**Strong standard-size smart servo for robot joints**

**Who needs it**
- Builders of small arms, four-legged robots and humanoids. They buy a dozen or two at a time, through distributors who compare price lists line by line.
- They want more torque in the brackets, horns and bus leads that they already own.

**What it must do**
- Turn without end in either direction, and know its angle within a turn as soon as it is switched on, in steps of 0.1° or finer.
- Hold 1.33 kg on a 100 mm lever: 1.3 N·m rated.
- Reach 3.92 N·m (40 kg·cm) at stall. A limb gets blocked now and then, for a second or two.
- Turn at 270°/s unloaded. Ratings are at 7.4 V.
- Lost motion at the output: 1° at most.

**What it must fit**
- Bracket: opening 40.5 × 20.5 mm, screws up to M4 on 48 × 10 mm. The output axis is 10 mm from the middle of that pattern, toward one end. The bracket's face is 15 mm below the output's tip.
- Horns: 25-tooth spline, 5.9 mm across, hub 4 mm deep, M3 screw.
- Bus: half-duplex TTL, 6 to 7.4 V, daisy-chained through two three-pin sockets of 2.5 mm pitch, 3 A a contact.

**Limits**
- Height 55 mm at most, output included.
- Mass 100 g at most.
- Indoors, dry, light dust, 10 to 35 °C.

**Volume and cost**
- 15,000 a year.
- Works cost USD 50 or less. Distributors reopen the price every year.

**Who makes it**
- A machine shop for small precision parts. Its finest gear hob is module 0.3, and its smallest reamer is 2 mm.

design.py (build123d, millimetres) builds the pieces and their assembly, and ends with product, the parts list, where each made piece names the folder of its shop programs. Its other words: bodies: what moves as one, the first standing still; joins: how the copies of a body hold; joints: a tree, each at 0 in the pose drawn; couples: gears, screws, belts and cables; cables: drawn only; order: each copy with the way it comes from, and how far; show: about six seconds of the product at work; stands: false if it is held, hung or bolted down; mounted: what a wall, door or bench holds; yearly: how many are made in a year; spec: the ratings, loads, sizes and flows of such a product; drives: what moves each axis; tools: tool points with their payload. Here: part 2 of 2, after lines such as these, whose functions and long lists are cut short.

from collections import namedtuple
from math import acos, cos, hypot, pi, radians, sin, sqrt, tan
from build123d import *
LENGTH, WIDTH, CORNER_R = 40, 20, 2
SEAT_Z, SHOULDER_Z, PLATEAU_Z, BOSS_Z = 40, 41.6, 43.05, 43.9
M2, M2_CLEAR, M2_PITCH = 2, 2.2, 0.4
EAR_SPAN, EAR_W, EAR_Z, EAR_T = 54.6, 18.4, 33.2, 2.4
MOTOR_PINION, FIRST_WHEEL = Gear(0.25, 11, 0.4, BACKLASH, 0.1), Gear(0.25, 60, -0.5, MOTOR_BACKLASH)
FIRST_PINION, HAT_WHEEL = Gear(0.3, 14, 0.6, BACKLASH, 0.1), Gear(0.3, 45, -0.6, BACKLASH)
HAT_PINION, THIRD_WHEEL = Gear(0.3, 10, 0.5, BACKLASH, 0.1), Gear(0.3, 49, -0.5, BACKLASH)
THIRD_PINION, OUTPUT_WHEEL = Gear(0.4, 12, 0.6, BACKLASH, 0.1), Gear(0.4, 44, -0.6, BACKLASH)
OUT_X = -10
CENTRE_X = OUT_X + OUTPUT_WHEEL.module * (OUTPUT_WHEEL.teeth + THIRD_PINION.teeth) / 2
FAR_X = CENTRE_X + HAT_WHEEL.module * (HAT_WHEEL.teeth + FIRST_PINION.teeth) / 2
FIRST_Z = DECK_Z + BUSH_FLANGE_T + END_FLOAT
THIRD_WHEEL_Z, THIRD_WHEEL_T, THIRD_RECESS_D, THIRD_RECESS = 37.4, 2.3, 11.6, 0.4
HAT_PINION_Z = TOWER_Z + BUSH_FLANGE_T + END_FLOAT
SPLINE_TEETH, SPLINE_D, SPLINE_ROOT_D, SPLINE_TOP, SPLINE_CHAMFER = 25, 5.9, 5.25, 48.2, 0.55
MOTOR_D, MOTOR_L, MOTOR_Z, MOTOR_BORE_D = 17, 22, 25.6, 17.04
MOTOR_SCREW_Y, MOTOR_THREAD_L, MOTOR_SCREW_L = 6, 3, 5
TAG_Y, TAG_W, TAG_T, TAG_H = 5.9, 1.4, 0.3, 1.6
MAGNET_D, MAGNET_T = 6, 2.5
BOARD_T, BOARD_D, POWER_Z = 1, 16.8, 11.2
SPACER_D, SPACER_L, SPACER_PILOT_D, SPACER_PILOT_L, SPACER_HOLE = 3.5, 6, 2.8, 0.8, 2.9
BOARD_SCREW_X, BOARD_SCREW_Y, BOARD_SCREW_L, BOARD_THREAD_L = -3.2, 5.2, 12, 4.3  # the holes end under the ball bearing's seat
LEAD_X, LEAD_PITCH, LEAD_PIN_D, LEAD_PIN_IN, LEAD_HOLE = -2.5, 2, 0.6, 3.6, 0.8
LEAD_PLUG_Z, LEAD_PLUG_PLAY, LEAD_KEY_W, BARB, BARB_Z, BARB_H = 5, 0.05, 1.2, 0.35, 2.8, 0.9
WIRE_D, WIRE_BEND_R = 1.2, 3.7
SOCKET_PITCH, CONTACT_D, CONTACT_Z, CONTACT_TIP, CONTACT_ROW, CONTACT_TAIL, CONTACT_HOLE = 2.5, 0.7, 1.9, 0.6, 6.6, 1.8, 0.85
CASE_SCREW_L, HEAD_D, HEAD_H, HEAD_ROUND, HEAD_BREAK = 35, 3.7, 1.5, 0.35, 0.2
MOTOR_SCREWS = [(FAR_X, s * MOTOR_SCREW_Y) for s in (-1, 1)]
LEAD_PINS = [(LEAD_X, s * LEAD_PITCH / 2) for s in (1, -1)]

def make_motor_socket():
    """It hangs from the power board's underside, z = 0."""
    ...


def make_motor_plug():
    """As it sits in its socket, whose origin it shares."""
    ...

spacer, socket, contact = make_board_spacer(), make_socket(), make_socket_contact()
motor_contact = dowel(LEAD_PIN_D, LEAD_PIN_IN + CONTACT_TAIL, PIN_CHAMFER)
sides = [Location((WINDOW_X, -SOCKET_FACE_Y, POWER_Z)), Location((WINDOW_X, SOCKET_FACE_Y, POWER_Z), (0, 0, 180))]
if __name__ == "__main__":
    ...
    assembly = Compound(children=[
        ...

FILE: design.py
        *[side * Location((i * SOCKET_PITCH, 0, 0)) * contact for side in sides for i in (-1, 0, 1)],  # Socket contact
        Location((OUT_X + LEAD_X, 0, POWER_Z)) * make_motor_socket(),  # Motor socket-1
        *[Location((OUT_X + x, y, POWER_Z - LEAD_PIN_IN)) * motor_contact for x, y in LEAD_PINS],  # Motor contact
        Location((OUT_X + LEAD_X, 0, POWER_Z)) * make_motor_plug(),  # Motor plug-1
    ])


def copies(name, count):
    return [f"{name}-{k + 1}" for k in range(count)]


def motor_wire(side, colour):
    """From a motor tag, along the floor under the bus sockets, and up into the plug."""
    x, y, top = OUT_X + LEAD_X, side * LEAD_PITCH / 2, POWER_Z - LEAD_PLUG_Z
    low = top - WIRE_BEND_R
    way = [([FAR_X - TAG_W / 2, side * TAG_Y, low], [-1, 0, 0]), ([x + WIRE_BEND_R, y, low], [-1, 0, 0]), ([x, y, top], [0, 0, 1])]
    return {"d": WIRE_D, "finish": colour, "through": [["case", at, heading] for at, heading in way]}


def hinge(name, body, x, z):
    return {"name": name, "type": "hinge", "on": "case", "moves": body, "at": [x, 0, z], "axis": [0, 0, 1]}


def mesh(follows, drive, pinion, wheel, between):
    return {"follows": follows, "drive": drive, "ratio": -wheel.teeth / pinion.teeth, "between": between}


CASE = {"material": "aluminium 6061-T6", "finish": "black anodised aluminium"}
GEAR_STEEL = {"material": "case-hardening steel 16MnCr5", "finish": "steel"}
LIGHT_GEAR_STEEL = {"material": "alloy steel 42CrMo4", "finish": "steel"}  # for the two lightly loaded pinions, which are not quenched and run against hardened wheels
BRONZE = {"material": "phosphor bronze", "finish": "bronze"}
MOTOR = "coreless DC motor 1722 with a flatted shaft, 7.4 V, 15000 rpm, 1.2 ohm, 4.62 mN m/A"
BEARING = "ball bearing 686 6x13x3.5, open"
SOCKET = "Molex 5268-03A right-angle socket, 3 pins, 3 A"
LEAD_SOCKET = "shrouded wire-to-board socket, 2 pins, 2 mm pitch, 5 A"
ABOVE, BELOW = [0, 0, 1], [0, 0, -1]

product = {
    "name": "Serial bus smart servo, 40 kg cm",
    "yearly": 15000,
    "pieces": {
        "Top case": {"folder": "top_case", **CASE},
        "Middle case": {"folder": "middle_case", **CASE},
        "Bottom case": {"folder": "bottom_case", **CASE},
        "Insulator": {"folder": "insulator", "material": "PET", "finish": "black plastic"},
        "Motor pinion": {"folder": "motor_pinion", **LIGHT_GEAR_STEEL},
        "First wheel": {"folder": "first_wheel", **GEAR_STEEL},
        "First pinion": {"folder": "first_pinion", **LIGHT_GEAR_STEEL},
        "Hat wheel": {"folder": "hat_wheel", **GEAR_STEEL},
        "Hat pinion": {"folder": "hat_pinion", **GEAR_STEEL},
        "Third wheel": {"folder": "third_wheel", **GEAR_STEEL},
        "Third pinion": {"folder": "third_pinion", **GEAR_STEEL},
        "Output shaft": {"folder": "output_shaft", **GEAR_STEEL},
        "Centre bush": {"folder": "centre_bush", **BRONZE},
        "Journal bush": {"folder": "journal_bush", **BRONZE},
        "Output bush": {"folder": "output_bush", **BRONZE},
        "Magnet holder": {"folder": "magnet_holder", "material": "aluminium 6061-T6", "finish": "aluminium"},
        "Power board": {"folder": "power_board", "material": "FR4", "finish": "green plastic"},
        "Control board": {"folder": "control_board", "material": "FR4", "finish": "green plastic"},
        "Motor": {"bought": MOTOR, "material": "steel", "finish": "nickel", "grams": 21.5,
                  "threads": [{"male": False, "d": M2, "pitch": M2_PITCH, "from": [0, y, 0], "to": [0, y, -MOTOR_THREAD_L]} for _, y in MOTOR_SCREWS]},
        "Motor rotor": {"bought": MOTOR, "material": "steel", "finish": "steel", "grams": 0.35},
        "Bearing inner ring": {"bought": BEARING, "material": "bearing steel 100Cr6", "finish": "steel", "grams": 0.6},
        "Bearing outer ring": {"bought": BEARING, "material": "bearing steel 100Cr6", "finish": "steel", "grams": 1.3},
        "Encoder magnet": {"bought": f"NdFeB magnet {MAGNET_D}x{MAGNET_T}, poled across its diameter", "material": "steel", "finish": "nickel", "grams": 0.53},
        "Bus socket": {"bought": SOCKET, "material": "PA6", "finish": "#efe2cf plastic", "grams": 0.25},
        "Socket contact": {"bought": SOCKET, "material": "brass C260", "finish": "tin", "grams": 0.03},
        "Motor socket": {"bought": LEAD_SOCKET, "material": "PA6", "finish": "black plastic", "grams": 0.06},
        "Motor contact": {"bought": LEAD_SOCKET, "material": "brass C260", "finish": "tin", "grams": 0.01},
        "Motor plug": {"bought": "keyed crimp plug, 2 pins, 2 mm pitch, 5 A, on the motor's lead", "material": "PA6", "finish": "black plastic", "grams": 0.1},
        "Board header": {"bought": "pin header 2x5, 1.27 mm pitch, 1 A", "material": "brass C260", "finish": "black plastic", "grams": 0.12},
        "Board receptacle": {"bought": "pin header receptacle 2x5, 1.27 mm pitch, 1 A", "material": "brass C260", "finish": "black plastic", "grams": 0.17},
        "Board spacer": {"bought": f"solder-in spacer for M2, unthreaded, {SPACER_D}x{SPACER_L}", "material": "brass C360", "finish": "tin", "grams": 0.31},
        "Case screw": {"bought": f"low-head socket cap screw M2x{CASE_SCREW_L}", "material": "steel", "finish": "blackened steel", "grams": 0.85,
                       "threads": [{"male": True, "d": M2, "pitch": M2_PITCH, "from": [0, 0, 16 - CASE_SCREW_L], "to": [0, 0, -CASE_SCREW_L]}]},
        "Lock washer": {"bought": "split spring washer GB/T 93 M2", "material": "spring steel", "finish": "blackened steel", "grams": 0.02},
        "Motor screw": {"bought": f"ISO7045 M2x{MOTOR_SCREW_L}"},
        "Board screw": {"bought": f"ISO7045 M2x{BOARD_SCREW_L}"},
    },
    "bodies": {
        "case": ["Middle case-1"],
        "output": ["Output shaft-1", "Bearing inner ring-1", "Magnet holder-1", "Encoder magnet-1"],
        "third gear": ["Third wheel-1", "Third pinion-1"],
        "hat gear": ["Hat wheel-1", "Hat pinion-1"],
        "first gear": ["First wheel-1", "First pinion-1"],
        "rotor": ["Motor rotor-1", "Motor pinion-1"],
    },
    "joins": [
        ["Centre bush-1", "Middle case-1", "press"], ["Journal bush-1", "Middle case-1", "press"],
        ["Centre bush-2", "Top case-1", "press"], ["Journal bush-2", "Top case-1", "press"],
        ["Output bush-1", "Top case-1", "press"],
        ["Bearing outer ring-1", "Middle case-1", "press"], ["Bearing inner ring-1", "Output shaft-1", "press"],
        ["Motor pinion-1", "Motor rotor-1", "glue"],  # anaerobic retaining compound
        *[[f"{gear} pinion-1", f"{gear} wheel-1", "press"] for gear in ("First", "Hat", "Third")],
        ["Magnet holder-1", "Output shaft-1", "glue"], ["Encoder magnet-1", "Magnet holder-1", "glue"],  # two-part epoxy
        *[[part, "Power board-1", "solder"] for part in (*copies("Socket contact", 6), *copies("Motor contact", 2), *copies("Board spacer", 2), "Board header-1")],
        ["Board receptacle-1", "Control board-1", "solder"],
        *[[pin, "Motor socket-1", "press"] for pin in copies("Motor contact", 2)], ["Motor plug-1", "Motor socket-1", "snap"],
        ["Insulator-1", "Bottom case-1", "glue"],
    ],
    "joints": [
        hinge("output", "output", OUT_X, BOSS_Z),
        hinge("third gear", "third gear", CENTRE_X, THIRD_WHEEL_Z),
        hinge("hat gear", "hat gear", FAR_X, HAT_PINION_Z),
        hinge("first gear", "first gear", CENTRE_X, FIRST_Z),
        hinge("rotor", "rotor", FAR_X, MOTOR_Z),
    ],
    "couples": [
        mesh("third gear", "output", THIRD_PINION, OUTPUT_WHEEL, ["Third pinion-1", "Output shaft-1"]),
        mesh("hat gear", "third gear", HAT_PINION, THIRD_WHEEL, ["Hat pinion-1", "Third wheel-1"]),
        mesh("first gear", "hat gear", FIRST_PINION, HAT_WHEEL, ["First pinion-1", "Hat wheel-1"]),
        mesh("rotor", "first gear", MOTOR_PINION, FIRST_WHEEL, ["Motor pinion-1", "First wheel-1"]),
    ],
    # The bridge holds the motor to a mean of 4.1 A. Less 0.3 A for dragging the idle train that is 17.6 mN m; x 315, x 0.89 for four greased meshes
    # and x 0.83 for the pins, it gives 4.1 N m, of which the output's bush takes up to 0.13. Unloaded the motor runs at 14500 rpm, the output at 46. Shorting the motor is the only brake.
    "drives": [{"joint": "output", "by": ["Motor-1", "Motor rotor-1"], "rated": 1.3, "peak": 3.92, "speed": 270, "brake": False}],
    # The rated torque holds this payload on the user's 100 mm lever; the point stands on the bare spline
    "tools": [{"on": "Output shaft-1", "at": [OUT_X, 0, SPLINE_TOP], "payload_kg": 1.33}],
    # Rails: VBAT, 6 to 7.4 V, from pin 2 of either bus socket, clamped by an 8.5 V suppressor when the motor generates; 3.3 V, 30 mA, from the control board's regulator.
    # Motor: the power board's MOSFET bridge, through the 5 A plug and the two AWG 24 wires below, with which the motor comes.
    # Its four gates are driven one by one, so it has dead time and can coast. An amplified shunt in the motor's lead ends each pulse at the limit.
    # At stall the bridge is on for 0.71 of the time, so VBAT carries 2.9 A; a chain of servos that pulls more than the sockets' 3 A is fed in the middle or at both ends.
    # The rated torque takes 1.54 A and puts 2.85 W into the winding; the firmware backs off by that current and by a thermistor beside the motor's can,
    # before the case reaches 60 degrees C.
    # Encoder, thermistor, supply divider and bus buffer: on the control board, which plugs onto the power board's header.
    # There is no brake, fan or stop input: a stop cuts VBAT outside the servo.
    "cables": [motor_wire(1, "red plastic"), motor_wire(-1, "black plastic")],
    "order": [
        {"put": ["Middle case-1"]},
        {"put": ["Centre bush-1", "Journal bush-1"], "from": ABOVE, "travel": 12},
        {"put": ["Bearing outer ring-1", "Bearing inner ring-1"], "from": ABOVE, "travel": 12},
        {"group": "motor", "steps": [{"put": ["Motor-1", "Motor rotor-1"]}, {"put": ["Motor pinion-1"], "from": ABOVE, "travel": 5}]},
        {"put": ["@motor"], "from": BELOW, "travel": 22},
        {"put": copies("Motor screw", 2), "from": ABOVE, "travel": 14},
        {"group": "first gear", "steps": [{"put": ["First wheel-1"]}, {"put": ["First pinion-1"], "from": ABOVE, "travel": 4}]},
        {"put": ["@first gear"], "path": [[-3, 0, 0], [0, 0, 10]]},
        {"group": "hat gear", "steps": [{"put": ["Hat wheel-1"]}, {"put": ["Hat pinion-1"], "from": ABOVE, "travel": 6}]},
        {"put": ["@hat gear"], "from": ABOVE, "travel": 15},
        {"put": ["Output shaft-1"], "from": ABOVE, "travel": 20},  # a sleeve from below backs the inner ring
        {"group": "third gear", "steps": [{"put": ["Third pinion-1"]}, {"put": ["Third wheel-1"], "from": ABOVE, "travel": 7}]},
        {"put": ["@third gear"], "from": ABOVE, "travel": 23},  # its pin passes through the first gear into the centre bush
        {"group": "cover", "steps": [{"put": ["Top case-1"]}, {"put": ["Centre bush-2", "Journal bush-2", "Output bush-1"], "from": BELOW, "travel": 17}]},
        {"put": ["@cover"], "from": ABOVE, "travel": 23},
        {"group": "magnet", "steps": [{"put": ["Magnet holder-1"]}, {"put": ["Encoder magnet-1"], "from": BELOW, "travel": 5}]},
        {"put": ["@magnet"], "from": BELOW, "travel": 30},  # into the degreased bore; it cures with the spline down
        {"group": "control", "steps": [{"put": ["Control board-1"]}, {"put": ["Board receptacle-1"], "from": BELOW, "travel": 5}]},
        {"group": "boards", "steps": [
            {"put": ["Power board-1"]},
            {"put": ["Bus socket-1", *copies("Socket contact", 6)[:3]], "from": BELOW, "travel": 5},
            {"put": ["Bus socket-2", *copies("Socket contact", 6)[3:]], "from": BELOW, "travel": 5},
            {"put": ["Motor socket-1", *copies("Motor contact", 2)], "from": BELOW, "travel": 5},
            {"put": ["Board header-1", *copies("Board spacer", 2)], "from": ABOVE, "travel": 10},
            {"put": ["@control"], "from": ABOVE, "travel": 6}]},
        {"put": ["@boards"], "from": BELOW, "travel": 22},
        {"put": copies("Board screw", 2), "from": BELOW, "travel": 23},
        {"put": ["Motor plug-1"], "from": BELOW, "travel": 8},
        {"group": "bottom", "steps": [{"put": ["Bottom case-1"]}, {"put": ["Insulator-1"], "from": ABOVE, "travel": 14}]},
        {"put": ["@bottom"], "from": BELOW, "travel": 14},
        {"put": copies("Lock washer", 4), "from": ABOVE, "travel": 10},
        {"put": copies("Case screw", 4), "from": ABOVE, "travel": 45},
    ],
    "show": [
        {"move": {"output": 90}, "seconds": 1},
        {"move": {"output": -90}, "seconds": 1.5},
        {"move": {"output": 360}, "seconds": 2.2, "steady": True},
        {"move": {"output": 0}, "seconds": 2.6},
    ],
    # In use it is bolted to the user's frame through the four holes in its ears, which take the reaction of its torque
    "stands": False,
    "mounted": ["Top case-1"],
    "spec": {"grams": 92, "volts": 7.4, "size": [EAR_SPAN, WIDTH, SPLINE_TOP], "loads": [{"joint": "output", "newton_metres": 3.92}]},
}
